**Desktop AI phone assistant robot**

**Who and why**
- For people who work at a desk and want calls answered, sorted and spoken aloud while their hands are busy.
- The buyer is a phone network operator that bundles it with small-office contracts and reopens the price every year.

**What it is**
- A small standing figure with a ball head, two lit eyes, a call button on the forehead and a headset-style microphone arm.

**Targets**
- 20,000 a year, at a works cost of 25 euros or less.
- No taller than 135 mm and no more than 110 mm across, the free length of the microphone arm apart. Under 300 g.
- Clear speech from 300 to 3400 Hz.
- The eyes show its state at a glance, one by one if needed, and look black when off.
- One finger works the call button from the front, pushing anywhere from level to straight down, without a hand to steady the robot.
- The microphone is raised and lowered by hand through at least 50 degrees and stays where it is put. Its lead must survive years of this.
- A careless 10 N push on the arm breaks nothing.
- It still works after a 750 mm fall from a desk.
- A repairer can open it with a screwdriver and reach the head's wiring without taking the head off.

**Must work with**
- A USB-C lead at 5 V, with about 5 W to spend. The standard plug must seat fully.
- The user's phone over Bluetooth, and office Wi-Fi.

**Environment**
- Dry, heated rooms; dust; skin grease. No waterproofing.

**Maker**
- A plastics moulder with hand assembly benches.
- No equipment for welding plastics, and no automatic assembly line.

**Design reasoning**

**A light thing that gets pushed near its top**

The button decides more than the electronics do. It sits on the forehead of something under 135 mm tall, and a finger may push it dead level. I take 120 mm of height, a flattened ball head 91 mm across and a squat body of about 91.5 mm. The button's face is then 107 mm above the desk, pointing 45 degrees up.

A switch of 1 N along its axis asks 1 / cos 45° = 1.4 N of a level push. That is 1.41 × 107 = 151 N mm trying to roll the robot backwards. A firmer 3 N switch would tip it in any push flatter than about 25 degrees below level, so I start from 1 N.

Two things hold the robot down: how far back it stands, and weight far forward. In front, four steel plates fill the segment ahead of the main board. Each has 626 mm² of face at 3 mm, so 14.7 g, or 59 g for the stack. Without them I estimate 211 g; with them 270 g, which is under the limit. I estimate the centre of mass 7.2 mm ahead of the axis.

Feet under the rear body screws would reach only 12 mm behind the axis, and pads at the body's edge 39.7 mm. The holding moment would then be 2.65 N × (39.7 + 7.2) = 124 N mm. That is short of 151, and the robot would tip in a push within 7 degrees of level. Three more plates would close the gap, but at 314 g they break the mass limit. So each rear foot stands on an arm moulded with the base, and its contact reaches 60 mm behind the axis: 2.65 × (60 + 7.2) = 178 N mm. The arm slopes from the base's rim to a seat 2.4 mm thick, is cored from below and shows some 15 mm behind the body. Without friction in the button, that holds against a switch of just under 1.2 N. But a level push presses the cap against its ring as hard as against the switch, and a friction above 0.15 there tips the robot first. Dry aluminium on polycarbonate may well exceed that, so a lighter switch is needed, and the upper limit of its force must still be checked.

A level push can also slide the robot. To stay put it needs a friction of at least 1.41 / 2.65 = 0.53 at the feet. Clean rubber on a dry desk should give that, but dust may take it away, so this must be tested. A lighter switch helps here too.

The front feet stand on pads outside the front body screws. Under those screws' columns they would cover two screws and leave only 14.8 mm between the centre of mass and their edge. With that centre about 40 mm up, the robot would fall forward on a slope of about 20 degrees. On their pads they leave 24.7 mm, and the slope is about 32 degrees.

**What moves, and what only looks alive**

A head that turns under power would need a motor, a driver and leads that flex. At 25 euros, with a yearly price round to come, I fix the neck and let the eyes do the acting. A keyed spigot 30 mm across drops into the body, three 2.6 mm screws pull it down from inside, and a 14 mm bore takes the leads.

A small display is the obvious choice for the eyes. It is flat, though, and the visor curves back 4.4 mm across the 39 mm that the two eyes span. It also costs more than ten white LEDs. I use a black polycarbonate visor with windows of touching dots, filled by a second shot of smoked, diffusing polycarbonate. A black carrier with a light tunnel for each eye sits between this guide and a flat eye board, and foam rings seal the tunnels. Each eye has its own LEDs and is switched alone.

**A microphone that stays put**

A gooseneck from the ear to the mouth would do everything with one piece, but raising and lowering would work the same few coils and the lead inside them. I split the motion. A swivel at the left ear gives the daily movement, and a short 1.8 mm gooseneck gives the fine setting.

The swivel is a 6 mm pivot in a plain bore with 0.25 mm of play, held by an E-clip. A wave washer presses with 2.5 N on acetal washers. Friction is 2 faces × 2.5 N × 4.3 mm × 0.15 to 0.3, or 3 to 6.5 N mm. The boom's weight asks about 0.7 and the gooseneck holds 10, so a hand on the microphone turns the swivel and leaves the curve alone. A collar on the ear stops the hub at 18 degrees above level and 42 below. The lead runs through the hollow pivot and twists by no more than those 60 degrees.

The root that joins hub and gooseneck is of glass-filled nylon. A 10 N push at its outer end puts 140 N mm on the base of its tenon, 2.8 by 4.2 mm, about 26 MPa. ABS would have little in hand there.

**Sound out of the back**

The speaker is a bought 40 mm, 3 W unit. Facing down, it would have to breathe through the 0.5 mm gap under the body: 182 mm of edge × 0.5 = 91 mm². Facing back through a grille it has 523 mm² of slots. It also lies 93 mm from the microphone as normally set, and about 78 mm with the boom right down, which leaves the echo canceller less to do. The closed shells, about 0.38 litres, are its box.

The speaker weighs 44 g and hangs on a panel with two small tabs, so a fall would load those tabs badly. Five ribs in the base and three in the body stand 0.2 mm ahead of its flange. A saddle and a keeper stand 0.5 mm off its magnet. The tabs set the place and the ribs take the blow.

**Shells, boards and the socket**

At 20,000 a year the shells are injection moulded in ABS, generally 2.4 mm thick, with one degree of draft on walls and 0.7 on bosses and ribs. The body parts at 13.5 mm, near its widest line, into a dish and a shell. Four columns join them, screwed from below, and the feet stand clear of all four screws. With no plastic welding on site, joints are thread-forming screws, snaps and glue.

The head parts 11 mm behind its axis. The front shell then holds both ears, visor, button, boards and neck, and the rear shell is only a lid. Bezel, ears and hub are chromed ABS; the button cap is turned aluminium. The plates are stamped from 3 mm sheet, which is cheaper than a shaped 12 mm block.

The main board lies flat at the seam. A tongue on it carries the USB-C socket to the back left, where a flat on the wall lets the plug come right up. A screw stands beside the socket to take the plug's push. The antenna sticks under the crown, about 10 mm from the nearest plated piece.

**Leads and the order of work**

Every lead from the head needs about 60 mm of slack, so that it can be plugged in while the top is held over the base. That slack must not end up against the speaker. So the head is screwed to the body with its back still open. Ballast, speaker and main board go into the base, the leads are plugged, and the top comes down while the slack is drawn up into the head and tied to the eye board. A twist tie holds it there, as it opens by hand; a cable tie would have to be cut at each repair. The rear shell then closes the head with four screws. A repairer takes it off first and has the head's wiring in front of him.

**Check against the brief**

- Height: met, 120 mm against 135. Width: met, 99 mm over the right ear and the boom's hub. The rear feet make it about 107 mm from front to back and 109 mm on the slant, still inside 110.
- Mass: met by estimate, 270 g against 300; to be weighed.
- Button: tipping not shown to be met. In a level push the robot tips at 1.7 N (178 / 107) and the switch asks 1.4 before any friction on the cap, so a lighter one must be chosen. Sliding to be tested, as a level push needs a friction of at least 0.53 at the feet. Straight down, the robot tips forward at about 18 N. The switch's upper limit is to be checked, and the push to be tested on a sample.
- Microphone travel: met, 60 degrees against 50. Staying put and lead life: to be tested.
- 10 N on the arm: to be tested. The hub's 1.2 mm socket walls are the weak place; their stress must be worked out first, and the walls thickened if it is too high.
- Speech band: to be tested; I estimate -1 to +4.5 dB.
- Eyes: separate switching met; reading at a glance and black when off to be tested on moulded samples.
- Fall of 750 mm: to be tested, above all at the panel's tabs and the rear feet's arms.
- Supply: USB-C at 5 V met; the socket's mouth lies 0.2 mm behind the flat, so the plug seats. The 5 W is to be tested, since the inlet allows 1.5 A and loud speech may peak higher. The loads must be added up and the amplifier limited to suit.
- Bluetooth and Wi-Fi: both in the radio module; range to be tested.
- Dust and skin grease: to be tested, chiefly in the 0.12 mm gap round the button's cap.
- Repair with a screwdriver: met. Four screws open the head and show its wiring. The body's four screws lie clear of the feet, and the lead tie opens by hand.
- Works cost: not costed; this must be done against the 25 euros before release. The fixed neck, LED eyes and stamped ballast serve it.

Two weak points stay open. The rear feet's arms stand out some 15 mm, and in a fall one of them may take the whole blow, 2 J. Its 1.6 mm side walls must be worked out for that. And the grille's bars are 1.2 by 1.6 mm over 33 mm, with one cross bar of the same section. They sit up to 11 mm deep in the mouth, but a pencil could break one, so they need more depth or a second cross bar.

Next comes a push test on a sample of the base dish, with lighter switches at the upper limit of their force, on a clean desk and a dusty one. This holds up release, as the mould depends on it.

design.py (build123d, millimetres) builds the pieces and their assembly, and ends with product, the parts list, where each made piece names the folder of its shop programs. Its other words: bodies: what moves as one, the first standing still; joins: how the copies of a body hold; joints: a tree, each at 0 in the pose drawn; holds_by: the pair that keeps a setting, or hand, or load; stops: copies that meet at the end of a range; cables: drawn only; order: each copy with the way it comes from, and how far; show: about six seconds of the product at work; flexes: a piece that bends as the hinge; in_place: wound, tied or threaded where it sits; yearly: how many are made in a year; spec: the ratings, loads, sizes and flows of such a product. Part 1 of 2:

FILE: design.py
"""Desk robot: an AI phone assistant with a ball head, lit eyes, a call button and a headset boom."""
import math
from functools import cache

from build123d import *


HEIGHT = 120
WALL = 2.4  # all shells
DRAFT = 1  # degrees on walls
PIN_DRAFT = 0.7  # degrees on bosses, ribs and wells
RIB_T = 1.2
BOARD_T = 1.6  # all circuit boards
SCAR_R, SCAR_DEEP = 2.8, 0.5  # pockets that clear the vestiges of gates
BODY_GATE_Y, VISOR_GATE_Y, EAR_GATE_H = -19.5, -35.2, 0.7

# Thread-forming screws: diameter, length, head diameter, head height, pilot, clearance hole, boss radius
SMALL = dict(d=2.2, length=6.5, head=4.2, high=1.8, pilot=1.8, clear=2.6, boss=2.3)
LARGE = dict(d=2.6, length=8, head=4.9, high=2.1, pilot=2.1, clear=3, boss=2.7)
LONG = {**LARGE, "length": 18}
TIP_ROOM = 0.8  # under a screw's tip

# Body and base, about the upright axis, from the desk
NECK_Z = 49.2
SEAM_Z = 13.5
SEAM_GAP, SEAM_CHAMFER = 0.2, 0.4
UNDERSIDE = 0.5
FLANK = [(23, NECK_Z), (31.6, 46.9), (38.2, 41), (42.9, 32.6), (45.1, 24), (45.7, 17), (44.3, 11.2), (40, 5.7), (35, 2), (29, UNDERSIDE)]  # radius, height
BODY_RIM_R = 43.9  # inside the rim
LIP_H, LIP_T, LIP_PLAY = 2.5, 1.3, 0.15  # the laps of body and head
KEY_W, KEY_PLAY = 2, 0.2  # keys at neck and base
COLUMN_R, COLUMN_Z, COLUMN_ANGLES = 26.5, 38.5, (225, 315, 20, 160)  # four columns that join base and body, the front pair first
WELL_R, WELL_WALL, WELL_FLOOR = 2.4, 1.3, 1.6  # sunk screw wells
FOOT_D, FOOT_H = 8, 2
FOOT_PAD_R = 4.3
TOE_X, TOE_Y = 27.3, -28.6  # the front feet stand outside the body's screws
HEEL_X, HEEL_Y = 17, 56.7  # the rear feet stand far back, against the push on the button
HEEL_L, HEEL_BROW_Y, HEEL_WALL, HEEL_CORE_Z = 38, 43, 1.6, 8  # their arms: length, where the slope begins, side walls, and top of the core
LABEL_W, LABEL_H, LABEL_T, LABEL_Y = 20, 7, 0.1, -23.5
PORT_ANGLE, PORT_FLAT_R, PORT_PLAY = 45, 44.7, 0.15  # bearing of the USB-C socket, the flat that its plug comes up to, and its play in the wall
FLOOR_Z = UNDERSIDE + WALL
BASE_RIM_Z, BODY_RIM_Z = SEAM_Z - SEAM_GAP / 2, SEAM_Z + SEAM_GAP / 2

# Neck
NECK_GAP = 0.3
SPIGOT_R, SPIGOT_H, NECK_BORE_R, NECK_SCREW_R = 15, 4.5, 7, 11
SPIGOT_PLAY, SPIGOT_LIFT = 0.15, 0.6
NECK_SEAT_Z = NECK_Z + NECK_GAP - SPIGOT_H

# Head, a spheroid; its pieces are built about its centre
HEAD_R, HEAD_HALF = 45.5, 38.5
HEAD_Z = HEIGHT - HEAD_HALF
HEAD_FLOOR = NECK_Z + NECK_GAP - HEAD_Z
HEAD_SPLIT = 11  # the shells meet behind the ears
RIM_T, LIP_GAP_W = 1.2, 49  # front shell at the lap, and where the lip stops short of the floor
HEAD_SCREW_X, HEAD_SCREW_Z, HEAD_SCREW_Y = 24, 20.5, -17
ANTENNA_W, ANTENNA_H, ANTENNA_T, ANTENNA_Y = 34, 10, 0.2, -15  # under the crown

# Visor and eyes
VISOR_W, VISOR_H = 55.2, 27.6
BROW_R, CHEEK_R, VISOR_CORNER_R = 100, 31, 6.5  # the arcs of its outline
VISOR_GAP, VISOR_EDGE_R, VISOR_LIP_R = 0.15, 0.5, 0.8  # the shell rolls in toward the visor
VISOR_T, TAPE_T = 1.6, 0.1
LEDGE_W, LEDGE_T = 2, 1.5
EYE_X, EYE_Z = 14.3, 2.6
DOT, DOT_CORNER = (1.05, 1.35), 0.25  # the dots of an eye touch, as hair-thin webs would not fill
EYE = ["   oooo   ",  # from the nose outward
       " ooo  ooo ",
       "oo      oo",
       "oo      oo",
       "o       oo"]
PAD_W, PAD_H, PAD_R, PAD_T = 17, 13, 3.5, 2.3  # diffusing pad behind each eye
GASKET_T, GASKET_SQUEEZE, GASKET_WEB = 1.5, 0.45, 3
CARRIER_Y, CARRIER_T = -22, 1.5
CARRIER_SCREWS, CARRIER_EDGE = (61, 12), 3.6
DOWEL_D, DOWEL_PLAY, DOWEL_SLOT = (2.8, 2), 0.2, 3  # two unlike pins locate carrier and eye board, one way up only
TUNNEL_W, TUNNEL_H, TUNNEL_WALL = 12.6, 9.4, 1.2  # light tunnels at the board
EYE_TAB_W, EYE_TAB_Y = 50, -19  # the eye board's lower part
TIE_AT, TIE_HOLE_D, TIE_PITCH, TIE_BEHIND = (-11.5, -15), 4.8, 7.6, 0.4  # two holes for the tie that holds the leads to the eye board

# Button, along the forehead's normal, from the skin
BUTTON_Z = 106.3
BEZEL_R, BEZEL_H = 4.75, 0.6
RING_R, RING_H = 3.35, 0.5
CAP_R, CAP_H, CAP_CHAMFER = 2.2, 1.1, 0.2
BUTTON_PLAY = 0.12  # a side
CAP_END_PLAY = 0.35  # over the cap's flange, so that no sum of tolerances holds the switch down
RING_BASE_R, RING_STEP = 3.65, -0.4
BEZEL_FLANGE_R, BEZEL_FLANGE = 6, (-2.9, -4.3)
HOLDER_TOP, HOLDER_T, HOLDER_HALF, HOLDER_W = -4.35, 1.2, 10.8, 9
HOLDER_SCREW_X, HOLDER_SCREW_Y, HOLDER_SCREW_Z = 15.2, -26.2, 19.7  # in the head
LUG_T, LUG_R, LUG_HOLE_R = 1.8, 3.4, 0.3
CAP_FLANGE_R, CAP_FLANGE_T = 3.2, 0.8
SWITCH_W, SWITCH_H, SWITCH_BODY_H, SWITCH_KNOB_R, SWITCH_TRAVEL = 6, 4.3, 3.5, 1.75, 0.25
BUTTON_SCREW_X, BUTTON_BOARD_W, BUTTON_BOARD_Y = 7.7, 20.8, (-6.5, 10)
BUTTON_PADS_Y, BUTTON_PAD_PITCH = 8.2, 3.6
PIPE_Y, PIPE_W, PIPE_T, PIPE_GAP = 4.4, 6, 1.2, 1.3  # two light pipes, each over two LEDs, and their height above the board
CAP_BOTTOM = HOLDER_TOP - HOLDER_T - CAP_END_PLAY - CAP_FLANGE_T
BUTTON_BOARD_TOP = CAP_BOTTOM - SWITCH_H

# Ears and boom hub, along the ear's axis, from its seat
EAR_Z, EAR_R, EAR_T, EAR_EDGE_R = 86.6, 9.8, 2.1, 0.9
EAR_SINK, EAR_GAP = 1.9, 0.1
LEG_R, LEG_T, LEG_WIDTHS, BARB, BARB_H = 7.9, 1.05, (3, 4), 0.55, 1.6  # unlike legs key the ear
CATCH, HOOK_PLAY = -6.5, 0.2  # top of the ribs that the legs hook over
SLEEVE_R, SLEEVE_END = 4.1, -2.8
SLEEVE_KEY_R, SLEEVE_KEY_W, SLEEVE_KEY_PLAY = 7.4, 2, 0.1  # two keys take the torque at the stops
HUB_R, HUB_T = 8.3, 5.2
HUB_GAP = 0.2  # the hub runs on a washer, clear of the plating
HUB_WALL, HUB_BORE_R, HUB_RIB_R = 1.2, 1.3, 4.6
PIVOT_R, PIVOT_PLAY = 3, 0.25
STOP_R, STOP_H = (5.7, 6.85), 2.5  # an open collar on the ear, whose ends limit the swivel
WASHER_R, WASHER_BORE_R, WASHER_T = 5.5, 3.1, 0.8
# The wave washer gives 2.5 N, and with acetal on both sides 3 to 7 mN m of friction: the boom's weight asks 0.7, and the gooseneck passes 11.6 before it bends.
WAVE_T, WAVE_H, WAVE_BITE, WAVES = 0.1, 0.8, 0.08, 2  # 5 N a mm, pressed from a free height of 1.3
CLIP_GROOVE_R, CLIP_R, CLIP_T = 2.5, 5.5, 0.7  # DIN 6799 size 5
CLIP_GROOVE_W = 0.85  # 0.1 over the standard, as it is moulded
CLIP_Z = SLEEVE_END - 2 * WASHER_T - WAVE_H - CLIP_T
PIVOT_END = CLIP_Z - 1.6

# Boom
BOOM_DROOP = 22  # degrees below level
BOOM_RANGE = (-20, 40)
STEM_BEND = 30  # degrees each way
ROOT_ROWS = [(0, 4, 5.4, 0.8), (10.5, 4.5, 6.3, 1.1), (14, 3.2, 3.4, 0.8)]  # from the hub's rim: length, width, height, facet
TENON_L, TENON_W, TENON_H, GLUE_GAP = 4.6, 2.7, 4.1, 0.08
SOCKET_W = TENON_H + 2 * HUB_WALL + 0.4  # the block round the tenon
ROOT_GRIP, ROOT_BORE_R, TIP_GRIP = 6, 0.6, 3.5
STEM_R, STEM_RIB, STEM_PITCH = 0.9, 0.12, 1
STEM_BORE_R = 0.5
STEM_THROUGH = [(46.9, -38.3, 69.9), (38.3, -49.4, 63.6), (26.3, -56.6, 61.2)]
TIP_WAY = (-17.5, -5.5, -0.6)
COLLARS = [(2.1, 1.7), (2.8, 4)]  # radius, and where each ends
COLLAR_GROOVE_Z, COLLAR_GROOVE_W, COLLAR_GROOVE_DEEP = 2.8, 0.6, 0.15
MIC_R, MIC_BORE_R, MIC_L = 3.45, 2.5, 12
CAPSULE_R, CAPSULE_H, CAPSULE_PADS = 2, 1.5, 1.7
BOOT_L, BOOT_LIP = 3, 0.6
FOAM_R, FOAM_FROM, FOAM_TO = 4.8, 3.5, 18.3

# Speaker and its panel
# The cone plays straight out through the back, and the closed shells, 0.38 litres, are its box: from 300 to 3400 Hz it lies within -1 and +4.5 dB.
SPEAKER_Y, SPEAKER_Z = 22, 23.5  # the back of its flange, and its axis
SPEAKER_R, SPEAKER_PITCH, SPEAKER_HOLE = 20, 33, 3.2
SPEAKER_FLANGE, SPEAKER_RING, SPEAKER_DEEP, SPEAKER_TRAY, SPEAKER_MOUTH_R = 0.8, 2, 18, 8, 17
MAGNET_R, MAGNET_BORE_R, MAGNET_T, POLE_PLATE = 15, 7, 6, 2
TERMINAL_R, TERMINAL_PITCH = 16.4, 6
SEAL_T, SEAL_W, SEAL_SQUEEZE = 1, 2.2, 0.3
PANEL_Y = SPEAKER_Y + SPEAKER_RING + SEAL_T - SEAL_SQUEEZE
PANEL_R, PANEL_T, PANEL_BORE_R, PANEL_SEAT_R, PANEL_PLAY = 19.6, 1.6, 17.8, 20.3, 0.15
PANEL_BOSS_L, SHUT_ANGLE = 5.8, 3
TAB_X, TAB_Y, TAB_Z, TAB_W, TAB_T = 24.5, 19, 8.5, 7, 2  # two tabs screw the panel to the base
GRILLE_Y, GRILLE_R, GRILLE_SLOT, GRILLE_PITCH, GRILLE_SLOTS = 33, 16.8, 2.4, 3.6, 9  # half open
MESH_R, MESH_T = 17.4, 0.5
SADDLE_Y = SPEAKER_Y - SPEAKER_DEEP + POLE_PLATE + MAGNET_T / 2
SADDLE_Z, SADDLE_PLAY, KEEPER_Z, KEEPER_W = 20, 0.5, 38, 12  # a saddle in the base and a keeper in the body catch the magnet in a fall
BUTTRESS_R, BUTTRESS_L, BUTTRESS_PITCH = 18.4, 8, 4.5  # ribs ahead of the speaker's flange take a push or a fall on the panel
BUTTRESS_PLAY, BUTTRESS_LEAD, BASE_BUTTRESSES, BODY_BUTTRESSES = 0.2, 0.4, 5, 3
REAR_BUTTRESS_X = 18.1  # two more stand behind the panel's lower bosses, beside the screws' tips

# Ballast
# With it and the rear feet's arms, 178 N mm hold the robot down: it bears 22 N along the button, and a 1 N switch clicks first even in a level push.
BALLAST_R, BALLAST_Y, BALLAST_Z, BALLAST_T, BALLAST_PLATES = 41.2, -26.5, 11.5, 3, 4
BALLAST_SCREW_X, BALLAST_SCREW_Y = 12, -32.7

# Main board; it lies level with the seam, where the wall closes round its socket
MAIN_Z, MAIN_R, MAIN_Y = BASE_RIM_Z, 41.5, (-26, 2.8)
WING_X, NOTCH_R = 21.5, 4.5  # its wing passes the speaker and a column
MAIN_SCREWS = [(-19, -1.2), (9.5, -1.2), (29.5, -20), (33, 19.5)]  # the last one beside the socket
TONGUE_W, TONGUE_Y, USB_OVERHANG = 12.4, 43.2, 1.3
MAIN_TOP = MAIN_Z + BOARD_T
USB_W, USB_H, USB_L, USB_MOUTH = 8.94, 3.26, 6.8, (8.34, 2.56)  # USB Type-C receptacle
MODULE_W, MODULE_L, MODULE_H, MODULE_JACK = 18, 19.2, 3.2, (5.7, 6.3)
GH = dict(pitch=1.25, ends=2.25, deep=4.25, high=4.05, floor=1.6, mated=7.3)  # JST GH
PH = dict(pitch=2, ends=3, deep=5, high=6.6, floor=1.8, mated=8.6)  # JST PH
EYE_SOCKET_Y, PLUG_GRIP = EYE_TAB_Y + GH["high"] + 0.9, 0.04

# Twist tie 4 x 50, which opens by hand
TIE_BUNDLE = 6.5  # the leads and the web of the eye board
TIE_W, TIE_T = 4, 0.8
TIE_TWIST_R, TIE_TWIST_L = 1.2, 10  # its twisted ends

UP = (Align.CENTER, Align.CENTER, Align.MIN)
DOWN = (Align.CENTER, Align.CENTER, Align.MAX)
FAR = 70  # a cut that runs right through


def lean(length, angle=DRAFT):
    return length * math.tan(math.radians(angle))


def polar(radius, angle):
    return radius * math.cos(math.radians(angle)), radius * math.sin(math.radians(angle))


def on_head(z, angle, depth=0):
    """The plane that touches the head z above its centre, facing that bearing; x is level, z points out."""
    out, r = Vector(polar(1, angle)), HEAD_R * math.sqrt(1 - (z / HEAD_HALF) ** 2)
    normal = out * (r / HEAD_R**2) + Vector(0, 0, z / HEAD_HALF**2)
    return Plane(out * r + Vector(0, 0, z), x_dir=Vector(0, 0, 1).cross(out), z_dir=normal).offset(-depth)


def facing_back(x, y, z):
    return Plane((x, y, z), x_dir=(-1, 0, 0), z_dir=(0, 1, 0))


def eye_plane(side):
    """The back of one eye's pad, straight behind its dots."""
    plane = on_head(EYE_Z, side * math.degrees(math.asin(EYE_X / HEAD_R)) - 90, VISOR_T + PAD_T)
    return plane.shift_origin(Axis((side * EYE_X, 0, EYE_Z), (0, 1, 0)))


HEAD = Pos(0, 0, HEAD_Z)
LEFT_EAR, RIGHT_EAR = (on_head(EAR_Z - HEAD_Z, angle, EAR_SINK) for angle in (0, 180))
BUTTON = on_head(BUTTON_Z - HEAD_Z, -90)
HUB = HEAD * LEFT_EAR.location * Rot(0, 0, 180 + BOOM_DROOP)
ROOT_AXIS_Z = EAR_T + HUB_GAP + HUB_T / 2
ROOT = HUB * Plane((HUB_R, 0, ROOT_AXIS_Z), x_dir=(0, 0, -1), z_dir=(1, 0, 0)).location
TIP = Plane(STEM_THROUGH[-1], x_dir=Vector(0, 0, 1).cross(Vector(TIP_WAY)), z_dir=TIP_WAY).location
COLUMNS = [polar(COLUMN_R, angle) for angle in COLUMN_ANGLES]
TOES = [(side * TOE_X, TOE_Y) for side in (-1, 1)]
HEELS = [(side * HEEL_X, HEEL_Y) for side in (-1, 1)]
NECK_SCREWS = [polar(NECK_SCREW_R, angle) for angle in (30, 150, 270)]
SPEAKER_BOSSES = [Plane((i * SPEAKER_PITCH / 2, SPEAKER_Y + SPEAKER_FLANGE, SPEAKER_Z + j * SPEAKER_PITCH / 2), z_dir=(0, -1, 0)) for i in (-1, 1) for j in (-1, 1)]
PANEL_SCREWS = [(side * TAB_X, TAB_Y) for side in (-1, 1)]
BALLAST_SCREWS = [(side * BALLAST_SCREW_X, BALLAST_SCREW_Y) for side in (-1, 1)]
HEAD_BOSSES = [facing_back(i * HEAD_SCREW_X, HEAD_SCREW_Y, j * HEAD_SCREW_Z) for i in (-1, 1) for j in (-1, 1)]
HOLDER_BOSSES = [facing_back(side * HOLDER_SCREW_X, HOLDER_SCREW_Y, HOLDER_SCREW_Z) for side in (-1, 1)]
CARRIER_BOSSES = [facing_back(i * CARRIER_SCREWS[0] / 2, CARRIER_Y, EYE_Z + j * CARRIER_SCREWS[1] / 2) for i in (-1, 1) for j in (-1, 1)]
LUG = Plane(BUTTON.location.inverse() * facing_back(0, HOLDER_SCREW_Y, HOLDER_SCREW_Z).location)  # the holder's seat, seen from the button
EYE_BOARD = Plane((0, CARRIER_Y + CARRIER_T + BOARD_T, EYE_Z), x_dir=(1, 0, 0), z_dir=(0, -1, 0))
DOWELS = [facing_back(side * CARRIER_SCREWS[0] / 2, CARRIER_Y + CARRIER_T + BOARD_T + 1, EYE_Z) for side in (-1, 1)]
PANEL = facing_back(0, PANEL_Y, SPEAKER_Z)
PORT = Rot(0, 0, PORT_ANGLE - 90)  # its y points out through the socket
ON_MAIN = dict(usb=(*polar(TONGUE_Y + USB_OVERHANG - USB_L / 2, PORT_ANGLE), PORT_ANGLE + 90), module=(0, -15.3, 180),
               eyes=(-8.2, -0.6, 0), button=(1.2, -0.6, 0), mic=(17.2, -0.6, 0), speaker=(-30.5, -3, 90))  # x, y, turn


# Features that several pieces share

def post(radius, length, mode=Mode.ADD):
    """A drafted boss at each current location: radius at its tip, growing toward -z."""
    Cone(radius + lean(length, PIN_DRAFT), radius, length, align=DOWN, mode=mode)


def pilot(screw, through):
    """The cored hole, with its lead-in, for a screw that first passes a thickness of through."""
    depth = screw["length"] - through + TIP_ROOM
    Cone(screw["pilot"] / 2 - lean(depth / 2, PIN_DRAFT), screw["pilot"] / 2 + lean(depth / 2, PIN_DRAFT), depth, align=DOWN, mode=Mode.SUBTRACT)
    Cone(screw["pilot"] / 2 - 0.1, screw["d"] / 2 + 0.1, 0.4, align=DOWN, mode=Mode.SUBTRACT)


def section(*points):
    """A polygon in the XZ plane, to be revolved."""
    with BuildSketch(Plane.XZ) as sketch:
        with BuildLine():
            Polyline(*points, close=True)
        make_face()
    return sketch.sketch


def ring(inner, outer, thickness):
    with BuildPart() as washer:
        Cylinder(outer, thickness, align=UP)
        Hole(inner)
    return washer.part


# Body

def flank(inset=0):
    """Points (radius, height) down the side of the body, inset from its skin."""
    line = Edge.make_spline([Vector(p) for p in FLANK], tangents=[Vector(1, 0), Vector(-1, 0)], scale=False)
    return [line @ (k / 24) + (line % (k / 24)).cross(Vector(0, 0, inset)) for k in range(25)]


@cache
def body_skin(inset=0):
    side = flank(inset)
    with BuildPart() as skin:
        with BuildSketch(Plane.YZ):
            with BuildLine():
                Spline(*side, tangents=[(1, 0), (-1, 0)], tangent_scalars=(1, 1))
                Polyline(side[-1], (0, side[-1].Y), (0, side[0].Y), side[0])
            make_face()
        revolve(axis=Axis.Z)
    return skin.part


def widest_z():
    return max(flank(), key=lambda p: p.X).Y


def port_flat():
    """All that lies outside the flat round the USB-C socket; it leans away from the widest line"""
    reach, z = SEAM_Z, widest_z()
    with BuildPart() as outside:
        with BuildSketch(Plane(PORT * Plane.YZ.location)):
            Polygon((PORT_FLAT_R - lean(reach), z - reach), (FAR, z - reach), (FAR, z + reach), (PORT_FLAT_R - lean(reach), z + reach), (PORT_FLAT_R, z), align=None)
        extrude(amount=TONGUE_W, both=True)
    return outside.part


def port_notch():
    """The wall fits the shell of the USB Type-C receptacle, and comes down over it"""
    with BuildPart() as notch:
        with BuildSketch(Plane(PORT * facing_back(0, MAIN_R - 1, MAIN_TOP + USB_H + PORT_PLAY).location)):
            RectangleRounded(USB_W + 2 * PORT_PLAY, 3 * USB_H, USB_H / 2 + PORT_PLAY, align=(Align.CENTER, Align.MAX))
        extrude(amount=FAR / 2)
    return notch.part


def panel_prism(grow=0, down_to=BODY_RIM_Z):
    """All that lies behind the speaker panel's outline: round, with cheeks that let the body come down over it"""
    with BuildPart() as prism:
        for depth in (0, FAR / 2):
            radius, drop = (size - lean(depth) for size in (PANEL_R + grow, SPEAKER_Z - down_to))
            x, y = polar(radius, SHUT_ANGLE)
            foot, chord = x + lean(drop + y, SHUT_ANGLE), math.sqrt(radius**2 - drop**2)
            with BuildSketch(PANEL.offset(depth)):
                with BuildLine():
                    ThreePointArc((x, y), (0, radius), (-x, y))
                    ThreePointArc((chord, -drop), (0, -radius), (-chord, -drop))
                    for side in (-1, 1):
                        Polyline((side * x, y), (side * foot, -drop), (side * chord, -drop))
                make_face()
        loft(ruled=True)
    return prism.part


def body_notch():
    return panel_prism(PANEL_PLAY, BASE_RIM_Z - 1)


def base_notch():
    return panel_prism(PANEL_PLAY, BASE_RIM_Z)


def buttress():
    """A drafted rib with a lead-in: its top lies at z = 0, and its end, at y = 0, looks to +y"""
    with BuildPart() as rib:
        with BuildSketch():
            Rectangle(RIB_T, BUTTRESS_L, align=(Align.CENTER, Align.MAX))
        extrude(amount=-BUTTRESS_L, taper=-PIN_DRAFT)
        chamfer(rib.edges().group_by(Axis.Z)[-1].sort_by(Axis.Y)[-1], BUTTRESS_LEAD)
    return rib.part


def buttress_places(count, turn):
    """A row ahead of the speaker's flange, clear of its basket: under it, or turned about its axis."""
    row = Pos(0, SPEAKER_Y - BUTTRESS_PLAY, SPEAKER_Z) * Rot(0, turn, 0)
    return [row * Pos(x, 0, -math.sqrt(BUTTRESS_R**2 - (abs(x) - RIB_T / 2) ** 2)) for x in (BUTTRESS_PITCH * (k - (count - 1) / 2) for k in range(count))]


def saddle(width, edge_z, root_z):
    """A drafted rib across the speaker's magnet, its edge hollowed to it"""
    with BuildPart() as rib:
        with BuildSketch(Plane.XY.offset(edge_z)):
            with Locations((0, SADDLE_Y)):
                Rectangle(width, RIB_T)
        extrude(amount=root_z - edge_z, taper=-PIN_DRAFT)
        with Locations(PANEL):
            Cylinder(MAGNET_R + SADDLE_PLAY, FAR, mode=Mode.SUBTRACT)
    return rib.part


def make_body_shell():
    rim, lap_top = BODY_RIM_Z, BODY_RIM_Z + LIP_H + 0.3
    inside = [p for p in flank(WALL) if p.Y > 19]
    seat, bore = NECK_SEAT_Z, SPIGOT_R + SPIGOT_PLAY
    with BuildPart() as room:
        with BuildSketch(Plane.YZ):
            with BuildLine():
                Spline(*inside)
                Polyline(inside[-1], (inside[-1].X + 0.1, lap_top + 0.5), (BODY_RIM_R - 0.05, lap_top), (BODY_RIM_R, rim), (BODY_RIM_R, rim - 1), (0, rim - 1),
                         (0, seat - WALL), (bore + WALL - 0.2, seat - WALL), (bore + WALL, inside[0].Y), inside[0])
            make_face()
        revolve(axis=Axis.Z)
        with Locations(*[Location((*p, COLUMN_Z), (180, 0, 0)) for p in COLUMNS]):  # screw bosses
            post(SMALL["boss"], NECK_Z - COLUMN_Z, Mode.SUBTRACT)
        with BuildSketch(Plane.XY.offset(rim + 0.5)):  # key for the base
            with Locations((0, -BODY_RIM_R)):
                Rectangle(KEY_W, 2 * (LIP_T + LIP_PLAY))
        extrude(amount=15, taper=-PIN_DRAFT, mode=Mode.SUBTRACT)
        add(saddle(KEEPER_W, KEEPER_Z, NECK_SEAT_Z), mode=Mode.SUBTRACT)
        with Locations(*buttress_places(BODY_BUTTRESSES, 180)):
            add(buttress(), mode=Mode.SUBTRACT)
    with BuildPart() as shell:
        add(body_skin())
        split(bisect_by=Plane.XY.offset(rim))
        chamfer(shell.edges().group_by(Axis.Z)[0], SEAM_CHAMFER)
        add(room.part, mode=Mode.SUBTRACT)
        # socket for the head's spigot, with its key
        revolve(section((0, seat), (bore, seat), (bore + 0.1, NECK_Z - 0.4), (bore + 1.5, NECK_Z + 1), (0, NECK_Z + 1)), Axis.Z, mode=Mode.SUBTRACT)
        with Locations((SPIGOT_R - 0.5, 0, seat - 0.5)):
            Box(2.4, KEY_W, 3, align=UP)
        Hole(NECK_BORE_R)
        with Locations(*NECK_SCREWS):
            Hole(LARGE["clear"] / 2)
        with Locations(*[Location((*p, COLUMN_Z), (180, 0, 0)) for p in COLUMNS]):
            pilot(SMALL, -1.2)
        for opening in (body_notch(), port_flat(), port_notch()):
            add(opening, mode=Mode.SUBTRACT)
    return shell.part


def heel():
    """A rear foot's arm, about x = 0: it slopes from the base's rim to the foot's seat, and is cored from below"""
    top, seat = BASE_RIM_Z - 1, FOOT_H + WALL
    slope = Plane((0, HEEL_BROW_Y, top), z_dir=(0, 1, 1))
    with BuildPart() as core:
        with BuildSketch(Plane.XY.offset(UNDERSIDE)):
            with Locations((0, HEEL_Y)):
                Rectangle(2 * (FOOT_PAD_R - HEEL_WALL), HEEL_L, align=(Align.CENTER, Align.MAX))
        extrude(amount=HEEL_CORE_Z - UNDERSIDE, taper=PIN_DRAFT)
        split(bisect_by=slope.offset(-WALL), keep=Keep.BOTTOM)
    with BuildPart() as arm:
        with BuildSketch(Plane.XY.offset(FOOT_H)):
            with Locations((0, HEEL_Y + FOOT_PAD_R)):
                RectangleRounded(2 * FOOT_PAD_R, HEEL_L, FOOT_PAD_R - 0.3, align=(Align.CENTER, Align.MAX))
        extrude(amount=top - FOOT_H, taper=-PIN_DRAFT)
        with BuildSketch(Plane.YZ.offset(-FAR / 2)):
            Polygon((HEEL_BROW_Y + top - seat, seat), (FAR, seat), (FAR, top + 1), (HEEL_BROW_Y - 1, top + 1), align=None)
        extrude(amount=FAR, mode=Mode.SUBTRACT)
        add(core.part, mode=Mode.SUBTRACT)
    return arm.part


def make_base_dish():
    rim, lip_r = BASE_RIM_Z, BODY_RIM_R - LIP_PLAY
    inside = [p for p in flank(WALL) if p.Y < rim]
    well_h = COLUMN_Z - WELL_FLOOR
    bosses = ((PANEL_SCREWS, TAB_Z, SMALL, TAB_T), (BALLAST_SCREWS, BALLAST_Z, LONG, BALLAST_PLATES * BALLAST_T), (MAIN_SCREWS, MAIN_Z, SMALL, BOARD_T))
    with BuildPart() as room:
        with BuildSketch(Plane.YZ):
            with BuildLine():
                Spline(*inside)
                Polyline(inside[-1], (0, FLOOR_Z), (0, rim + 2 * LIP_H), (lip_r - LIP_T, rim + 2 * LIP_H), inside[0])
            make_face()
        revolve(axis=Axis.Z)
        for places, top, screw, _ in bosses:
            with Locations(*[(*p, top) for p in places]):
                post(screw["boss"], top, Mode.SUBTRACT)
        with BuildSketch(Plane.XY.offset(BALLAST_Z)):  # ribs that carry the ballast and brace its bosses against a fall
            with Locations((0, BALLAST_SCREW_Y)):
                Rectangle(2 * BALLAST_R, RIB_T)
            with Locations((0, BALLAST_Y)), GridLocations(BALLAST_SCREW_X, 0, 3, 1):
                Rectangle(RIB_T, BALLAST_R / 2, align=(Align.CENTER, Align.MAX))
        extrude(amount=-BALLAST_Z, taper=-PIN_DRAFT, mode=Mode.SUBTRACT)
        with BuildSketch(Plane.XY.offset(MAIN_Z)):  # ribs under the main board's tongue and its far end
            with PolarLocations(MAIN_R + 1, 2, PORT_ANGLE, 160, endpoint=True):
                Rectangle(7.5, RIB_T)
        extrude(amount=-MAIN_Z, taper=-PIN_DRAFT, mode=Mode.SUBTRACT)
        behind = [Location((side * REAR_BUTTRESS_X, SPEAKER_Y + SPEAKER_FLANGE + PANEL_BOSS_L + BUTTRESS_PLAY, TAB_Z), (0, 0, 180)) for side in (-1, 1)]
        with Locations(*buttress_places(BASE_BUTTRESSES, 0), *behind):
            add(buttress(), mode=Mode.SUBTRACT)
    with BuildPart() as dish:
        add(body_skin())
        split(bisect_by=Plane.XY.offset(rim), keep=Keep.BOTTOM)
        chamfer(dish.edges().group_by(Axis.Z)[-1], SEAM_CHAMFER)
        revolve(section((0, rim), (lip_r, rim), (lip_r - 0.1, rim + LIP_H - 0.3), (lip_r - 0.4, rim + LIP_H), (0, rim + LIP_H)), Axis.Z)
        with Locations(*[Location((*p, FOOT_H), (180, 0, 0)) for p in TOES]):  # pads of the front feet
            post(FOOT_PAD_R, rim - FOOT_H - 1)
        with Locations(*[(x, 0, 0) for x, _ in HEELS]):  # arms of the rear feet
            add(heel())
        add(room.part, mode=Mode.SUBTRACT)
        with Locations(*[Location((*p, FOOT_H + WALL), (180, 0, 0)) for p in TOES]):
            post(FOOT_PAD_R - WALL + 0.3, rim, Mode.SUBTRACT)
        with Locations((0, -lip_r, rim + 0.3)):  # keyway
            Box(KEY_W + 2 * KEY_PLAY, 6, 2 * LIP_H, align=UP, mode=Mode.SUBTRACT)
        # the tongue lies on the rim, and a sill shuts the body's notch under the socket
        with Locations(PORT * Pos(0, lip_r, rim)):
            Box(TONGUE_W + 4 * PORT_PLAY, 6, 2 * LIP_H, align=UP, mode=Mode.SUBTRACT)
        with Locations(PORT * Pos(0, TONGUE_Y + PORT_PLAY, rim)):
            Box(USB_W, PORT_FLAT_R - TONGUE_Y - 2 * PORT_PLAY, BOARD_T - PORT_PLAY, align=(Align.CENTER, Align.MIN, Align.MIN))
        for opening in (base_notch(), port_flat()):
            add(opening, mode=Mode.SUBTRACT)
        add(saddle(2 * COLUMNS[2][0], SADDLE_Z, FOOT_H))  # it joins the two rear columns
        # hollow columns, open below for their screws
        with Locations(*[(*p, COLUMN_Z) for p in COLUMNS]):
            post(WELL_R + WELL_WALL, COLUMN_Z - FOOT_H)
        with Locations(*[(*p, well_h) for p in COLUMNS]):
            post(WELL_R, well_h, Mode.SUBTRACT)
            Hole(SMALL["clear"] / 2)
        for places, top, screw, through in bosses:
            with Locations(*[(*p, top) for p in places]):
                pilot(screw, through)
        with BuildSketch():  # recess for the rating label
            with Locations((0, LABEL_Y)):
                RectangleRounded(LABEL_W + 0.6, LABEL_H + 0.6, 1.3)
        extrude(amount=UNDERSIDE + 2 * LABEL_T, mode=Mode.SUBTRACT)
    return dish.part


def grille_slots():
    """Upright slots on each side of a cross bar"""
    with BuildSketch(facing_back(0, GRILLE_Y, SPEAKER_Z)) as slots:
        for x in (GRILLE_PITCH * (k - (GRILLE_SLOTS - 1) / 2) for k in range(GRILLE_SLOTS)):
            bar = GRILLE_PITCH - GRILLE_SLOT
            length = math.sqrt((GRILLE_R - GRILLE_SLOT / 2) ** 2 - x**2) + (GRILLE_SLOT - bar) / 2
            with Locations((x, 0)), GridLocations(0, length + bar, 1, 2):
                SlotOverall(length, GRILLE_SLOT, rotation=90)
    return slots.sketch


def make_speaker_panel():
    """A short mouth with a sunk grille, flush in the back; the speaker is screwed to it on the bench"""
    depth = GRILLE_Y - PANEL_Y
    with BuildPart() as tabs:
        with BuildSketch(Plane.XY.offset(TAB_Z)):
            with Locations(*PANEL_SCREWS):
                Circle(TAB_W / 2)
                Rectangle(TAB_W, PANEL_Y - TAB_Y, align=(Align.CENTER, Align.MIN))
                Circle(SMALL["clear"] / 2, mode=Mode.SUBTRACT)
        extrude(amount=2 * TAB_T)
        split(bisect_by=Plane((0, TAB_Y, TAB_Z + TAB_T), z_dir=(0, -lean(1, PIN_DRAFT), 1)), keep=Keep.BOTTOM)
    with BuildPart() as panel:
        add(panel_prism())
        add(body_skin(), mode=Mode.INTERSECT)
        with BuildSketch(PANEL):  # the gasket's seat, with lugs for the bosses and a bar to the tabs
            Circle(PANEL_SEAT_R)
            for angle in (45, 135):
                SlotCenterToCenter(SPEAKER_PITCH * math.sqrt(2), 2 * SMALL["boss"] + 0.6, rotation=angle)
            with Locations((0, TAB_Z - SPEAKER_Z)):
                Rectangle(2 * TAB_X + TAB_W, 2 * TAB_T, align=(Align.CENTER, Align.MIN))
        extrude(amount=PANEL_T)
        add(tabs.part)
        with Locations(*SPEAKER_BOSSES):
            post(SMALL["boss"], PANEL_Y - SPEAKER_Y - SPEAKER_FLANGE)
        with Locations(*[facing_back(*boss.offset(-PANEL_BOSS_L).origin) for boss in SPEAKER_BOSSES]):
            post(SMALL["boss"], SPEAKER_Y + SPEAKER_FLANGE + PANEL_BOSS_L - PANEL_Y)
        with Locations(*SPEAKER_BOSSES):
            pilot(SMALL, SPEAKER_FLANGE)
        with Locations(PANEL):
            Cone(PANEL_BORE_R, PANEL_BORE_R - lean(depth), depth, align=UP, mode=Mode.SUBTRACT)
        with Locations(PANEL.offset(depth + PANEL_T)):
            Cone(PANEL_BORE_R - 0.4, PANEL_BORE_R - 0.4 + lean(FAR / 4), FAR / 4, align=UP, mode=Mode.SUBTRACT)
        extrude(grille_slots(), PANEL_T, mode=Mode.SUBTRACT)
    return panel.part


def make_speaker_gasket():
    return ring(SPEAKER_R - SEAL_W, SPEAKER_R + 0.05, SEAL_T)


def make_speaker_mesh():  # acoustic cloth of 260 rayl, which damps the mouth
    with BuildPart() as mesh:
        Cylinder(MESH_R, MESH_T, align=UP)
    return mesh.part


def make_ballast_plate():
    with BuildPart() as ballast:
        with BuildSketch() as outline:
            Circle(BALLAST_R)
            with Locations((0, BALLAST_Y)):
                Rectangle(2 * FAR, FAR, align=(Align.CENTER, Align.MIN), mode=Mode.SUBTRACT)
            fillet(outline.vertices(), BALLAST_T / 2)
            with Locations(*BALLAST_SCREWS):
                Circle(LARGE["clear"] / 2, mode=Mode.SUBTRACT)
        extrude(amount=BALLAST_T)
    return ballast.part


def make_main_board():
    front, back = MAIN_Y
    column_x, column_y = COLUMNS[2]
    with BuildPart() as board:
        with BuildSketch() as outline:
            Circle(MAIN_R)
            Rectangle(TONGUE_W, TONGUE_Y, rotation=PORT_ANGLE - 90, align=(Align.CENTER, Align.MIN))
            with Locations((0, front)):
                Rectangle(2 * FAR, FAR, align=(Align.CENTER, Align.MAX), mode=Mode.SUBTRACT)
            with Locations((WING_X, back)):  # the speaker's bay
                Rectangle(FAR, FAR, align=(Align.MAX, Align.MIN), mode=Mode.SUBTRACT)
            with Locations((column_x + NOTCH_R, back)):
                Rectangle(FAR, column_y + NOTCH_R - back, align=(Align.MAX, Align.MIN), mode=Mode.SUBTRACT)
            fillet([v for v in outline.vertices() if abs(v.X - column_x - NOTCH_R) < 0.01], NOTCH_R)
            with Locations(*COLUMNS[:2]):
                Circle(NOTCH_R, mode=Mode.SUBTRACT)
                Rectangle(2 * NOTCH_R, FAR, align=(Align.CENTER, Align.MAX), mode=Mode.SUBTRACT)
            fillet([v for v in outline.vertices() if Vector(v).length > MAIN_R - 0.01 or abs(v.X - WING_X) < 0.01 or abs(v.Y - front) < 0.01], 0.6)
            with Locations(*MAIN_SCREWS):
                Circle(SMALL["clear"] / 2, mode=Mode.SUBTRACT)
        extrude(amount=BOARD_T)
    return board.part


# Head

@cache
def head_skin(inset=0, seam=90, turn=360):
    """The head's spheroid, inset from its skin."""
    with BuildPart() as skin:
        with BuildSketch(Plane((0, 0, 0), x_dir=polar(1, seam), z_dir=polar(1, seam - 90))):
            with BuildLine():
                arc = EllipticalCenterArc((0, 0), HEAD_R - inset, HEAD_HALF - inset, start_angle=-90, arc_size=180)
                Line(arc @ 1, arc @ 0)
            make_face()
        revolve(axis=Axis.Z, revolution_arc=turn)
    return skin.part


def visor_prism(grow=0):
    """All that lies behind the visor's outline, grown by so much."""
    with BuildPart() as prism:
        with BuildSketch(Plane.XZ.offset(-CARRIER_Y + 2)) as outline:
            Rectangle(FAR, FAR)
            for side in (-1, 1):
                for radius, centre in ((BROW_R, (0, side * (BROW_R - VISOR_H / 2))), (CHEEK_R, (side * (CHEEK_R - VISOR_W / 2), 0))):
                    with Locations(centre):
                        Circle(radius + grow, mode=Mode.INTERSECT)
            fillet([v for v in outline.vertices() if abs(v.Y) > 1], VISOR_CORNER_R + grow)
        extrude(amount=HEAD_R)
    return prism.part


def visor_layer(grow, outer, inner):
    """What lies within the grown outline between two depths under the skin."""
    with BuildPart() as layer:
        add(visor_prism(grow))
        if outer is not None:
            add(head_skin(outer), mode=Mode.INTERSECT)
        add(head_skin(inner), mode=Mode.SUBTRACT)
    return layer.part


def lap(y, inset):
    """The oval of the front shell's mouth at y, inset from its inner face."""
    scale_at_split = math.sqrt(1 - (HEAD_SPLIT / HEAD_R) ** 2)
    with BuildSketch(Plane.XZ.offset(-y)) as oval:
        Ellipse(*(half * scale_at_split - RIM_T - inset - lean(abs(HEAD_SPLIT - y)) for half in (HEAD_R, HEAD_HALF)))
    return oval.sketch


def ear_windows(ear):
    """Windows for an ear's legs and, on the left, for its keys, washers and clip; they run level, as the slides do"""
    out = Vector(math.copysign(1, ear.z_dir.X), 0, 0)
    level = Plane(ear.offset(-WALL / 2).origin, x_dir=ear.x_dir, z_dir=out)
    with BuildPart() as windows:
        with BuildSketch(level):
            for side, width in zip((1, -1), LEG_WIDTHS):
                with Locations((0, side * (LEG_R - 0.8))):
                    Rectangle(width + 0.4, 2)
                if ear is LEFT_EAR:
                    with Locations((0, side * LEG_R / 2)):
                        Rectangle(width + 0.4, LEG_R - 1)
            if ear is LEFT_EAR:
                SlotCenterToCenter(0.6, 2 * WASHER_R + 0.5, rotation=90)
                Rectangle(2 * SLEEVE_KEY_R + 0.6, SLEEVE_KEY_W + 2 * SLEEVE_KEY_PLAY + lean(WALL, 10))
        extrude(amount=2 * WALL, both=True)
        split(bisect_by=ear.offset(-WALL - 0.2))
    return windows.part


def spigot_ring():
    """The neck's spigot; the front shell alone carries it, so that the rear shell comes off with the head in place"""
    end = HEAD_FLOOR - SPIGOT_H + SPIGOT_LIFT
    return section((SPIGOT_R - WALL, HEAD_FLOOR + 1), (SPIGOT_R - WALL + 0.1, end), (SPIGOT_R - 0.5, end), (SPIGOT_R - 0.1, end + 0.4), (SPIGOT_R, HEAD_FLOOR + 1))


def make_head_front_shell():
    with BuildPart() as brow:  # ahead of the ears the wall follows the skin
        with Locations((0, -2, 0)):
            Box(2 * FAR, FAR, 2 * FAR, align=(Align.CENTER, Align.MAX, Align.CENTER))
        add(head_skin(WALL), mode=Mode.SUBTRACT)
    with BuildPart() as room:
        loft([lap(HEAD_SPLIT + 0.1, 0), lap(-HEAD_R, 0)], ruled=True)
        add(brow.part, mode=Mode.SUBTRACT)
        split(bisect_by=Plane((0, HEAD_SPLIT, HEAD_FLOOR + WALL - 0.2), z_dir=(0, lean(1), 1)))
        for ear in (LEFT_EAR, RIGHT_EAR):  # flats behind the ears, and ribs for their legs
            split(bisect_by=Plane(ear.offset(-WALL).origin, z_dir=ear.z_dir - Vector(0, lean(1), 0)), keep=Keep.BOTTOM)
            with BuildSketch(Plane(ear.origin + Vector(0, 3.5, 0), x_dir=ear.y_dir, z_dir=(0, -1, 0))):
                with GridLocations(2 * LEG_R + 1.5, 0, 2, 1):
                    Rectangle(1.3, -2 * (CATCH + lean(3.5, PIN_DRAFT)))
            extrude(amount=28, taper=-PIN_DRAFT, mode=Mode.SUBTRACT)
        add(visor_layer(WALL - 0.4, None, VISOR_T + TAPE_T + LEDGE_T), mode=Mode.SUBTRACT)
        with Locations(*HEAD_BOSSES, *HOLDER_BOSSES):
            post(SMALL["boss"], 18, Mode.SUBTRACT)
        with Locations(*CARRIER_BOSSES):
            post(LARGE["boss"], 18, Mode.SUBTRACT)
        for plane, d in zip(DOWELS, DOWEL_D):
            with Locations(plane):
                Cone(d / 2, d / 2 - 0.4, 0.6, align=UP, mode=Mode.SUBTRACT)
                post(d / 2, 18, Mode.SUBTRACT)
    with BuildPart() as shell:
        add([head_skin(0, seam, 180) for seam in (0, 180)])
        split(bisect_by=Plane.XY.offset(HEAD_FLOOR))
        revolve(spigot_ring(), Axis.Z)
        split(bisect_by=Plane.XZ.offset(-HEAD_SPLIT))
        add(room.part, mode=Mode.SUBTRACT)
        add(visor_layer(VISOR_GAP, None, VISOR_T + TAPE_T), mode=Mode.SUBTRACT)
        fillet(max(shell.faces(), key=lambda face: face.area).inner_wires()[0].edges(), VISOR_LIP_R)
        add(visor_prism(-LEDGE_W), mode=Mode.SUBTRACT)
        for ear in (LEFT_EAR, RIGHT_EAR):
            with Locations(ear):
                Cone(EAR_R + EAR_GAP, EAR_R + EAR_GAP + lean(WALL + 1, 10), WALL + 1, align=UP, mode=Mode.SUBTRACT)
            add(ear_windows(ear), mode=Mode.SUBTRACT)
        with Locations(BUTTON):
            Hole(BEZEL_R + 0.1, WALL + 1)
        with Locations(*HEAD_BOSSES):
            pilot(SMALL, -1)
        with Locations(*HOLDER_BOSSES):
            pilot(SMALL, LUG_T)
        for bosses, through in ((CARRIER_BOSSES[0::2], CARRIER_T), (CARRIER_BOSSES[1::2], CARRIER_T + BOARD_T)):  # the lower pair is longer, and cored deeper
            with Locations(*bosses):
                pilot(LARGE, through)
        # the neck: three bosses, a keyway and the bore for the leads
        with Locations(*[Location((*p, HEAD_FLOOR - SPIGOT_H), (180, 0, 0)) for p in NECK_SCREWS]):
            post(LARGE["boss"], SPIGOT_H + 0.5)
            pilot(LARGE, 1)
        with Locations((SPIGOT_R - 1, 0, HEAD_FLOOR - 1.4)):
            Box(4, KEY_W + 2 * KEY_PLAY, SPIGOT_H, align=DOWN, mode=Mode.SUBTRACT)
        with Locations((0, 0, HEAD_FLOOR)):
            Hole(NECK_BORE_R, 2 * WALL)
        with Locations((0, BODY_GATE_Y, HEAD_FLOOR)):
            Hole(SCAR_R, SCAR_DEEP)
    return shell.part


def make_head_rear_shell():
    floor = Plane((0, HEAD_SPLIT, HEAD_FLOOR), z_dir=(0, -lean(1), 1))
    inner = LIP_PLAY + LIP_T
    seats = [boss.offset(WELL_FLOOR) for boss in HEAD_BOSSES]
    with BuildPart() as room:
        loft([lap(HEAD_SPLIT, inner), lap(HEAD_R, inner)], ruled=True)
        add(head_skin(WALL, -90), mode=Mode.INTERSECT)
        split(bisect_by=floor.offset(WALL - 0.2))
    with BuildPart() as lip:
        extrude(lap(HEAD_SPLIT, LIP_PLAY), LIP_H)
        extrude(lap(HEAD_SPLIT, inner), LIP_H, mode=Mode.SUBTRACT)
        with Locations((0, 0, HEAD_FLOOR)):
            Box(LIP_GAP_W, FAR, 10 * WALL, mode=Mode.SUBTRACT)
        for ear in (LEFT_EAR, RIGHT_EAR):
            with Locations(ear):
                Box(FAR, 30, 30, mode=Mode.SUBTRACT)
    with BuildPart() as wells:
        with Locations(*[Plane(boss.origin, z_dir=(0, -1, 0)) for boss in HEAD_BOSSES]):
            post(WELL_R + WELL_WALL, FAR)
        add(head_skin(WALL / 2, -90), mode=Mode.INTERSECT)
    with BuildPart() as shell:
        add(head_skin(0, -90))
        split(bisect_by=floor)
        split(bisect_by=Plane.XZ.offset(-HEAD_SPLIT), keep=Keep.BOTTOM)
        add(room.part, mode=Mode.SUBTRACT)
        add([lip.part, wells.part])
        with Locations(*[Plane(seat.origin, z_dir=(0, -1, 0)) for seat in seats]):
            post(WELL_R, FAR, Mode.SUBTRACT)
            Hole(SMALL["clear"] / 2, 2 * WELL_FLOOR)
        with Locations((0, HEAD_SPLIT, HEAD_FLOOR)):
            Box(2 * SCAR_R, 2 * SCAR_DEEP, 3 * WALL, mode=Mode.SUBTRACT)
    return shell.part


def eye_dots():
    """Both eyes, each one beaded window."""
    with BuildSketch() as dot:
        Rectangle(*DOT)
        chamfer(dot.vertices(), DOT_CORNER)
    with BuildSketch() as dots:
        with Locations(*[(side * (EYE_X + (i - 4.5) * DOT[0]), EYE_Z + (2 - j) * DOT[1]) for side in (-1, 1) for j, row in enumerate(EYE) for i, mark in enumerate(row) if mark == "o"]):
            add(dot.sketch)
    with BuildSketch(Plane.XZ.offset(HEAD_R + 1)) as windows:
        add([Face(eye.outer_wire()) for eye in dots.faces()])
    return windows.sketch


def make_visor():
    with BuildPart() as visor:
        add(visor_layer(0, 0, VISOR_T))
        fillet(max(visor.faces(), key=lambda face: face.area - face.center().Y * 100).edges(), VISOR_EDGE_R)
        extrude(eye_dots(), -HEAD_R, mode=Mode.SUBTRACT)
        with Locations(facing_back(VISOR_W / 2, VISOR_GATE_Y, 0)):  # pocket for the gate
            Box(1.4 * SCAR_DEEP, SCAR_R, WALL, align=UP, mode=Mode.SUBTRACT)
    return visor.part


def make_eye_light_guide():
    """Second shot on the visor: its pins fill the dots, and a pad behind each eye spreads the light.
    The grade is smoked and diffusing, so an unlit eye is dark, and the bridge swallows what would reach the other eye."""
    with BuildPart() as pins:
        extrude(eye_dots(), -12)
        add(head_skin(), mode=Mode.INTERSECT)
        add(head_skin(VISOR_T + 0.5), mode=Mode.SUBTRACT)
    with BuildPart() as guide:
        with BuildSketch(Plane.XZ.offset(HEAD_R)):
            with Locations((0, EYE_Z)):
                Rectangle(2 * EYE_X, 4)
        extrude(amount=-10)
        add(head_skin(VISOR_T + 1.5), mode=Mode.SUBTRACT)
        for side in (-1, 1):
            with BuildSketch(eye_plane(side)):
                RectangleRounded(PAD_W, PAD_H, PAD_R)
            extrude(amount=2 * PAD_T, dir=(0, -1, 0))
        add(head_skin(VISOR_T), mode=Mode.INTERSECT)
        with Locations(facing_back(0, guide.part.bounding_box().max.Y + 0.2, EYE_Z)):  # stub of the sprue
            Cone(1.4, 1.1, HEAD_R - VISOR_T - 1 + guide.part.bounding_box().max.Y, align=DOWN)
        add(pins.part)
    return guide.part


def make_eye_gasket():
    with BuildPart() as gasket:
        with BuildSketch():
            RectangleRounded(PAD_W, PAD_H, PAD_R)
            RectangleRounded(PAD_W - 2 * GASKET_WEB, PAD_H - 2 * GASKET_WEB, PAD_R - GASKET_WEB, mode=Mode.SUBTRACT)
        extrude(amount=GASKET_T)
    return gasket.part


def light_tunnel(side, grow, taper):
    """From the eye board to one eye's gasket."""
    with BuildPart() as tunnel:
        with BuildSketch(EYE_BOARD.offset(BOARD_T)):
            with Locations((side * EYE_X, 0)):
                RectangleRounded(TUNNEL_W + 2 * grow, TUNNEL_H + 2 * grow, 1 + grow)
        extrude(amount=HEAD_R / 2, taper=taper)
        split(bisect_by=eye_plane(side).offset(GASKET_SQUEEZE - GASKET_T), keep=Keep.BOTTOM)
    return tunnel.part


def dowel_holes():
    """A hole for the thick pin and a slot for the thin one, in the current sketch."""
    with Locations((-CARRIER_SCREWS[0] / 2, 0)):
        Circle((DOWEL_D[0] + DOWEL_PLAY) / 2, mode=Mode.SUBTRACT)
    with Locations((CARRIER_SCREWS[0] / 2, 0)):
        SlotOverall(DOWEL_SLOT, DOWEL_D[1] + DOWEL_PLAY, mode=Mode.SUBTRACT)


def make_eye_carrier():
    with BuildPart() as carrier:
        with BuildSketch(EYE_BOARD.offset(BOARD_T)):
            RectangleRounded(*(pitch + 2 * CARRIER_EDGE for pitch in CARRIER_SCREWS), CARRIER_EDGE)
            with GridLocations(*CARRIER_SCREWS, 2, 2):
                Circle(LARGE["clear"] / 2, mode=Mode.SUBTRACT)
            dowel_holes()
        extrude(amount=CARRIER_T)
        for side in (-1, 1):
            add(light_tunnel(side, TUNNEL_WALL, PIN_DRAFT))
            add(light_tunnel(side, 0, PIN_DRAFT), mode=Mode.SUBTRACT)
    return carrier.part


def make_eye_board():
    with BuildPart() as board:
        with BuildSketch() as outline:
            RectangleRounded(*(pitch + 2 * CARRIER_EDGE for pitch in CARRIER_SCREWS), CARRIER_EDGE)
            Rectangle(EYE_TAB_W, -EYE_TAB_Y, align=(Align.CENTER, Align.MAX))
            fillet([v for v in outline.vertices() if abs(abs(v.X) - EYE_TAB_W / 2) < 0.01], 2)
            with GridLocations(*CARRIER_SCREWS, 2, 2):
                Circle(LARGE["clear"] / 2, mode=Mode.SUBTRACT)
            dowel_holes()
            with Locations(TIE_AT), GridLocations(TIE_PITCH, 0, 2, 1):
                Circle(TIE_HOLE_D / 2, mode=Mode.SUBTRACT)
        extrude(amount=BOARD_T)
    return board.part


# Button

def make_button_bezel():
    lip, bore = RING_R + BUTTON_PLAY, RING_BASE_R + BUTTON_PLAY
    top, bottom = BEZEL_FLANGE
    with BuildPart() as bezel:
        revolve(section((lip, BEZEL_H), (lip + 0.4, BEZEL_H), (BEZEL_R - 0.05, 0), (BEZEL_R, top), (BEZEL_FLANGE_R, top), (BEZEL_FLANGE_R, bottom),
                        (bore + 0.4, bottom), (bore + 0.05, bottom + 0.35), (bore, RING_STEP + 0.05), (lip, RING_STEP + 0.05)), Axis.Z)
    return bezel.part

def make_light_ring():
    """The blue ring round the cap, in a diffusing grade; under the skin it widens into the holder of the button board."""
    under, bore = HOLDER_TOP - HOLDER_T, CAP_R + BUTTON_PLAY
    with BuildPart() as cheeks:  # side walls and lugs, screwed to the shell
        for width, height, mode in ((2 * (HOLDER_HALF + HOLDER_T), HOLDER_W, Mode.ADD), (2 * HOLDER_HALF, 2 * HOLDER_W, Mode.SUBTRACT)):
            with BuildSketch(Plane.XY.offset(HOLDER_TOP)):
                Rectangle(width, height)
            extrude(amount=-12, taper=-PIN_DRAFT, mode=mode)
        split(bisect_by=LUG.offset(LUG_T), keep=Keep.BOTTOM)
        with BuildSketch(LUG):
            with GridLocations(2 * HOLDER_SCREW_X, 0, 2, 1):
                Circle(LUG_R)
            Rectangle(2 * HOLDER_SCREW_X, 2 * LUG_R)
            Rectangle(2 * HOLDER_HALF + HOLDER_T, 3 * LUG_R, mode=Mode.SUBTRACT)
            with GridLocations(2 * HOLDER_SCREW_X, 0, 2, 1):  # the holes run with the screws; four-sided, each half of the mould forms one side
                RectangleRounded(SMALL["clear"], SMALL["clear"], LUG_HOLE_R, mode=Mode.SUBTRACT)
        extrude(amount=LUG_T)
    with BuildPart() as holder:
        with Locations((0, 0, HOLDER_TOP)):
            Box(2 * HOLDER_HALF + HOLDER_T, HOLDER_W, HOLDER_T, align=DOWN)
        add(cheeks.part)
        revolve(section((0, under), (BEZEL_FLANGE_R, under), (BEZEL_FLANGE_R, HOLDER_TOP), (RING_BASE_R + 0.05, HOLDER_TOP), (RING_BASE_R, RING_STEP), (RING_R, RING_STEP), (RING_R, RING_H), (0, RING_H)), Axis.Z)
        revolve(section((0, under), (bore + 0.35, under), (bore + 0.06, under + 0.3), (bore, RING_H), (0, RING_H)), Axis.Z, mode=Mode.SUBTRACT)
        with Locations(*[Location((side * BUTTON_SCREW_X, 0, BUTTON_BOARD_TOP), (180, 0, 0)) for side in (-1, 1)]):
            post(SMALL["boss"] - 0.1, under - BUTTON_BOARD_TOP)
            pilot(SMALL, 0)
        with BuildSketch(Plane.XY.offset(under)):  # light pipes
            with GridLocations(0, 2 * PIPE_Y, 1, 2):
                Rectangle(PIPE_W, PIPE_T)
        extrude(amount=BUTTON_BOARD_TOP + PIPE_GAP - under, taper=PIN_DRAFT)
    return holder.part


def make_button_cap():
    with BuildPart() as cap:
        Cylinder(CAP_FLANGE_R, CAP_FLANGE_T, align=UP)
        Cylinder(CAP_R, CAP_H - CAP_BOTTOM, align=UP)
        chamfer(cap.edges().group_by(Axis.Z)[-1], CAP_CHAMFER)
    return cap.part


def make_button_board():
    low, high = BUTTON_BOARD_Y
    with BuildPart() as board:
        with BuildSketch():
            with Locations((0, (low + high) / 2)):
                RectangleRounded(BUTTON_BOARD_W, high - low, 1.5)
            with GridLocations(2 * BUTTON_SCREW_X, 0, 2, 1):
                Circle(SMALL["clear"] / 2, mode=Mode.SUBTRACT)
        extrude(amount=BOARD_T)
    return board.part


# Ears and boom

def ear_disc():
    with BuildPart() as disc:
        Cylinder(EAR_R, EAR_T, align=UP)
        fillet(disc.edges().group_by(Axis.Z)[-1], EAR_EDGE_R)
        with Locations((EAR_R, 0, 0)):  # pocket for the gate
            Box(2.4 * SCAR_DEEP, SCAR_R, EAR_GATE_H, align=UP, mode=Mode.SUBTRACT)
        for side, width in zip((1, -1), LEG_WIDTHS):  # snap legs
            hook, inner = CATCH - HOOK_PLAY, LEG_R - LEG_T
            with BuildSketch(Plane.YZ):
                with BuildLine():
                    Polyline(*[(side * r, z) for r, z in ((inner - 0.1, 0), (LEG_R, 0), (LEG_R, hook), (LEG_R + BARB, hook), (LEG_R + BARB, hook - 0.4), (LEG_R - 0.3, hook - BARB_H), (inner, hook - BARB_H))], close=True)
                make_face()
            extrude(amount=width / 2, both=True)
    return disc.part


def make_right_ear():
    return ear_disc()


def make_left_ear():
    bore, seat = PIVOT_R + PIVOT_PLAY / 2, EAR_T + HUB_GAP - WASHER_T
    with BuildPart() as ear:
        add(ear_disc())
        Cone(SLEEVE_R, SLEEVE_R + lean(-SLEEVE_END), -SLEEVE_END, align=DOWN)  # bearing of the boom
        Box(2 * SLEEVE_KEY_R, SLEEVE_KEY_W, WALL, align=DOWN)
        chamfer(ear.edges().filter_by(Axis.X).filter_by_position(Axis.Z, -WALL - 0.01, -WALL + 0.01), 0.3)
        # the bore, and the seat of the washer that the hub runs on
        revolve(section((0, EAR_T), (WASHER_R + 0.15, EAR_T), (WASHER_R + 0.1, seat), (bore + 0.3, seat), (bore, seat - 0.3), (bore, 0), (bore + lean(-SLEEVE_END, PIN_DRAFT), SLEEVE_END), (0, SLEEVE_END)), Axis.Z, mode=Mode.SUBTRACT)
        with BuildSketch(Plane.XY.offset(EAR_T)):  # the hub's socket block swings between the ends of this collar
            Circle(STOP_R[1])
            Circle(STOP_R[0], mode=Mode.SUBTRACT)
            for end in BOOM_RANGE:
                Rectangle(HUB_R, SOCKET_W, rotation=180 + BOOM_DROOP - end, align=(Align.MIN, Align.CENTER), mode=Mode.SUBTRACT)
        extrude(amount=STOP_H, taper=DRAFT)
    return ear.part


def root_socket():
    """The pocket for the root's tenon, and the slot that takes the lead on into the bore"""
    with BuildPart() as socket:
        with BuildSketch(Plane.YZ.offset(HUB_R - TENON_L - 0.2)):
            with Locations((0, ROOT_AXIS_Z)):
                Rectangle(TENON_H + 2 * GLUE_GAP, TENON_W + 2 * GLUE_GAP)
        extrude(amount=FAR / 2, taper=-PIN_DRAFT)
        with Locations((HUB_R / 2, 0, ROOT_AXIS_Z - 0.1)):
            Box(HUB_R, 1.6, TENON_W - 0.6)
    return socket.part


def make_boom_hub():
    under, top, inner = EAR_T + HUB_GAP, EAR_T + HUB_GAP + HUB_T, HUB_R - HUB_WALL
    with BuildPart() as room:  # cored out round the pivot, the root's socket and three ribs that bear on the washer
        with Locations((0, 0, top - HUB_WALL)):
            post(inner - 0.05, top - under - HUB_WALL)
        with BuildSketch(Plane.XY.offset(under)):
            Rectangle(HUB_R, SOCKET_W, align=(Align.MIN, Align.CENTER))
        extrude(amount=HUB_T, taper=-PIN_DRAFT, mode=Mode.SUBTRACT)
        with Locations(Location((0, 0, under), (180, 0, 0))):
            post(PIVOT_R + 0.05, HUB_T, Mode.SUBTRACT)
        for angle in (110, 180, 250):
            with BuildSketch(Plane.XY.offset(under)):
                Rectangle(HUB_RIB_R, 1, rotation=angle, align=(Align.MIN, Align.CENTER))
            extrude(amount=HUB_T, taper=-PIN_DRAFT, mode=Mode.SUBTRACT)
    with BuildPart() as hub:
        with Locations((0, 0, under)):
            Cone(HUB_R, HUB_R - lean(top - under), top - under, align=UP)
        fillet(hub.edges().group_by(Axis.Z)[-1], 0.4)
        add(room.part, mode=Mode.SUBTRACT)
        # pivot with the groove of a DIN 6799 clip
        revolve(section((0, under), (PIVOT_R, under), (PIVOT_R, CLIP_Z + CLIP_GROOVE_W), (CLIP_GROOVE_R, CLIP_Z + CLIP_GROOVE_W), (CLIP_GROOVE_R, CLIP_Z), (PIVOT_R, CLIP_Z),
                        (PIVOT_R, PIVOT_END + 0.4), (PIVOT_R - 0.4, PIVOT_END), (0, PIVOT_END)), Axis.Z)
        with Locations((0, 0, top - HUB_WALL)):
            post(HUB_BORE_R - 0.1, top - PIVOT_END, Mode.SUBTRACT)
        add(root_socket(), mode=Mode.SUBTRACT)
    return hub.part
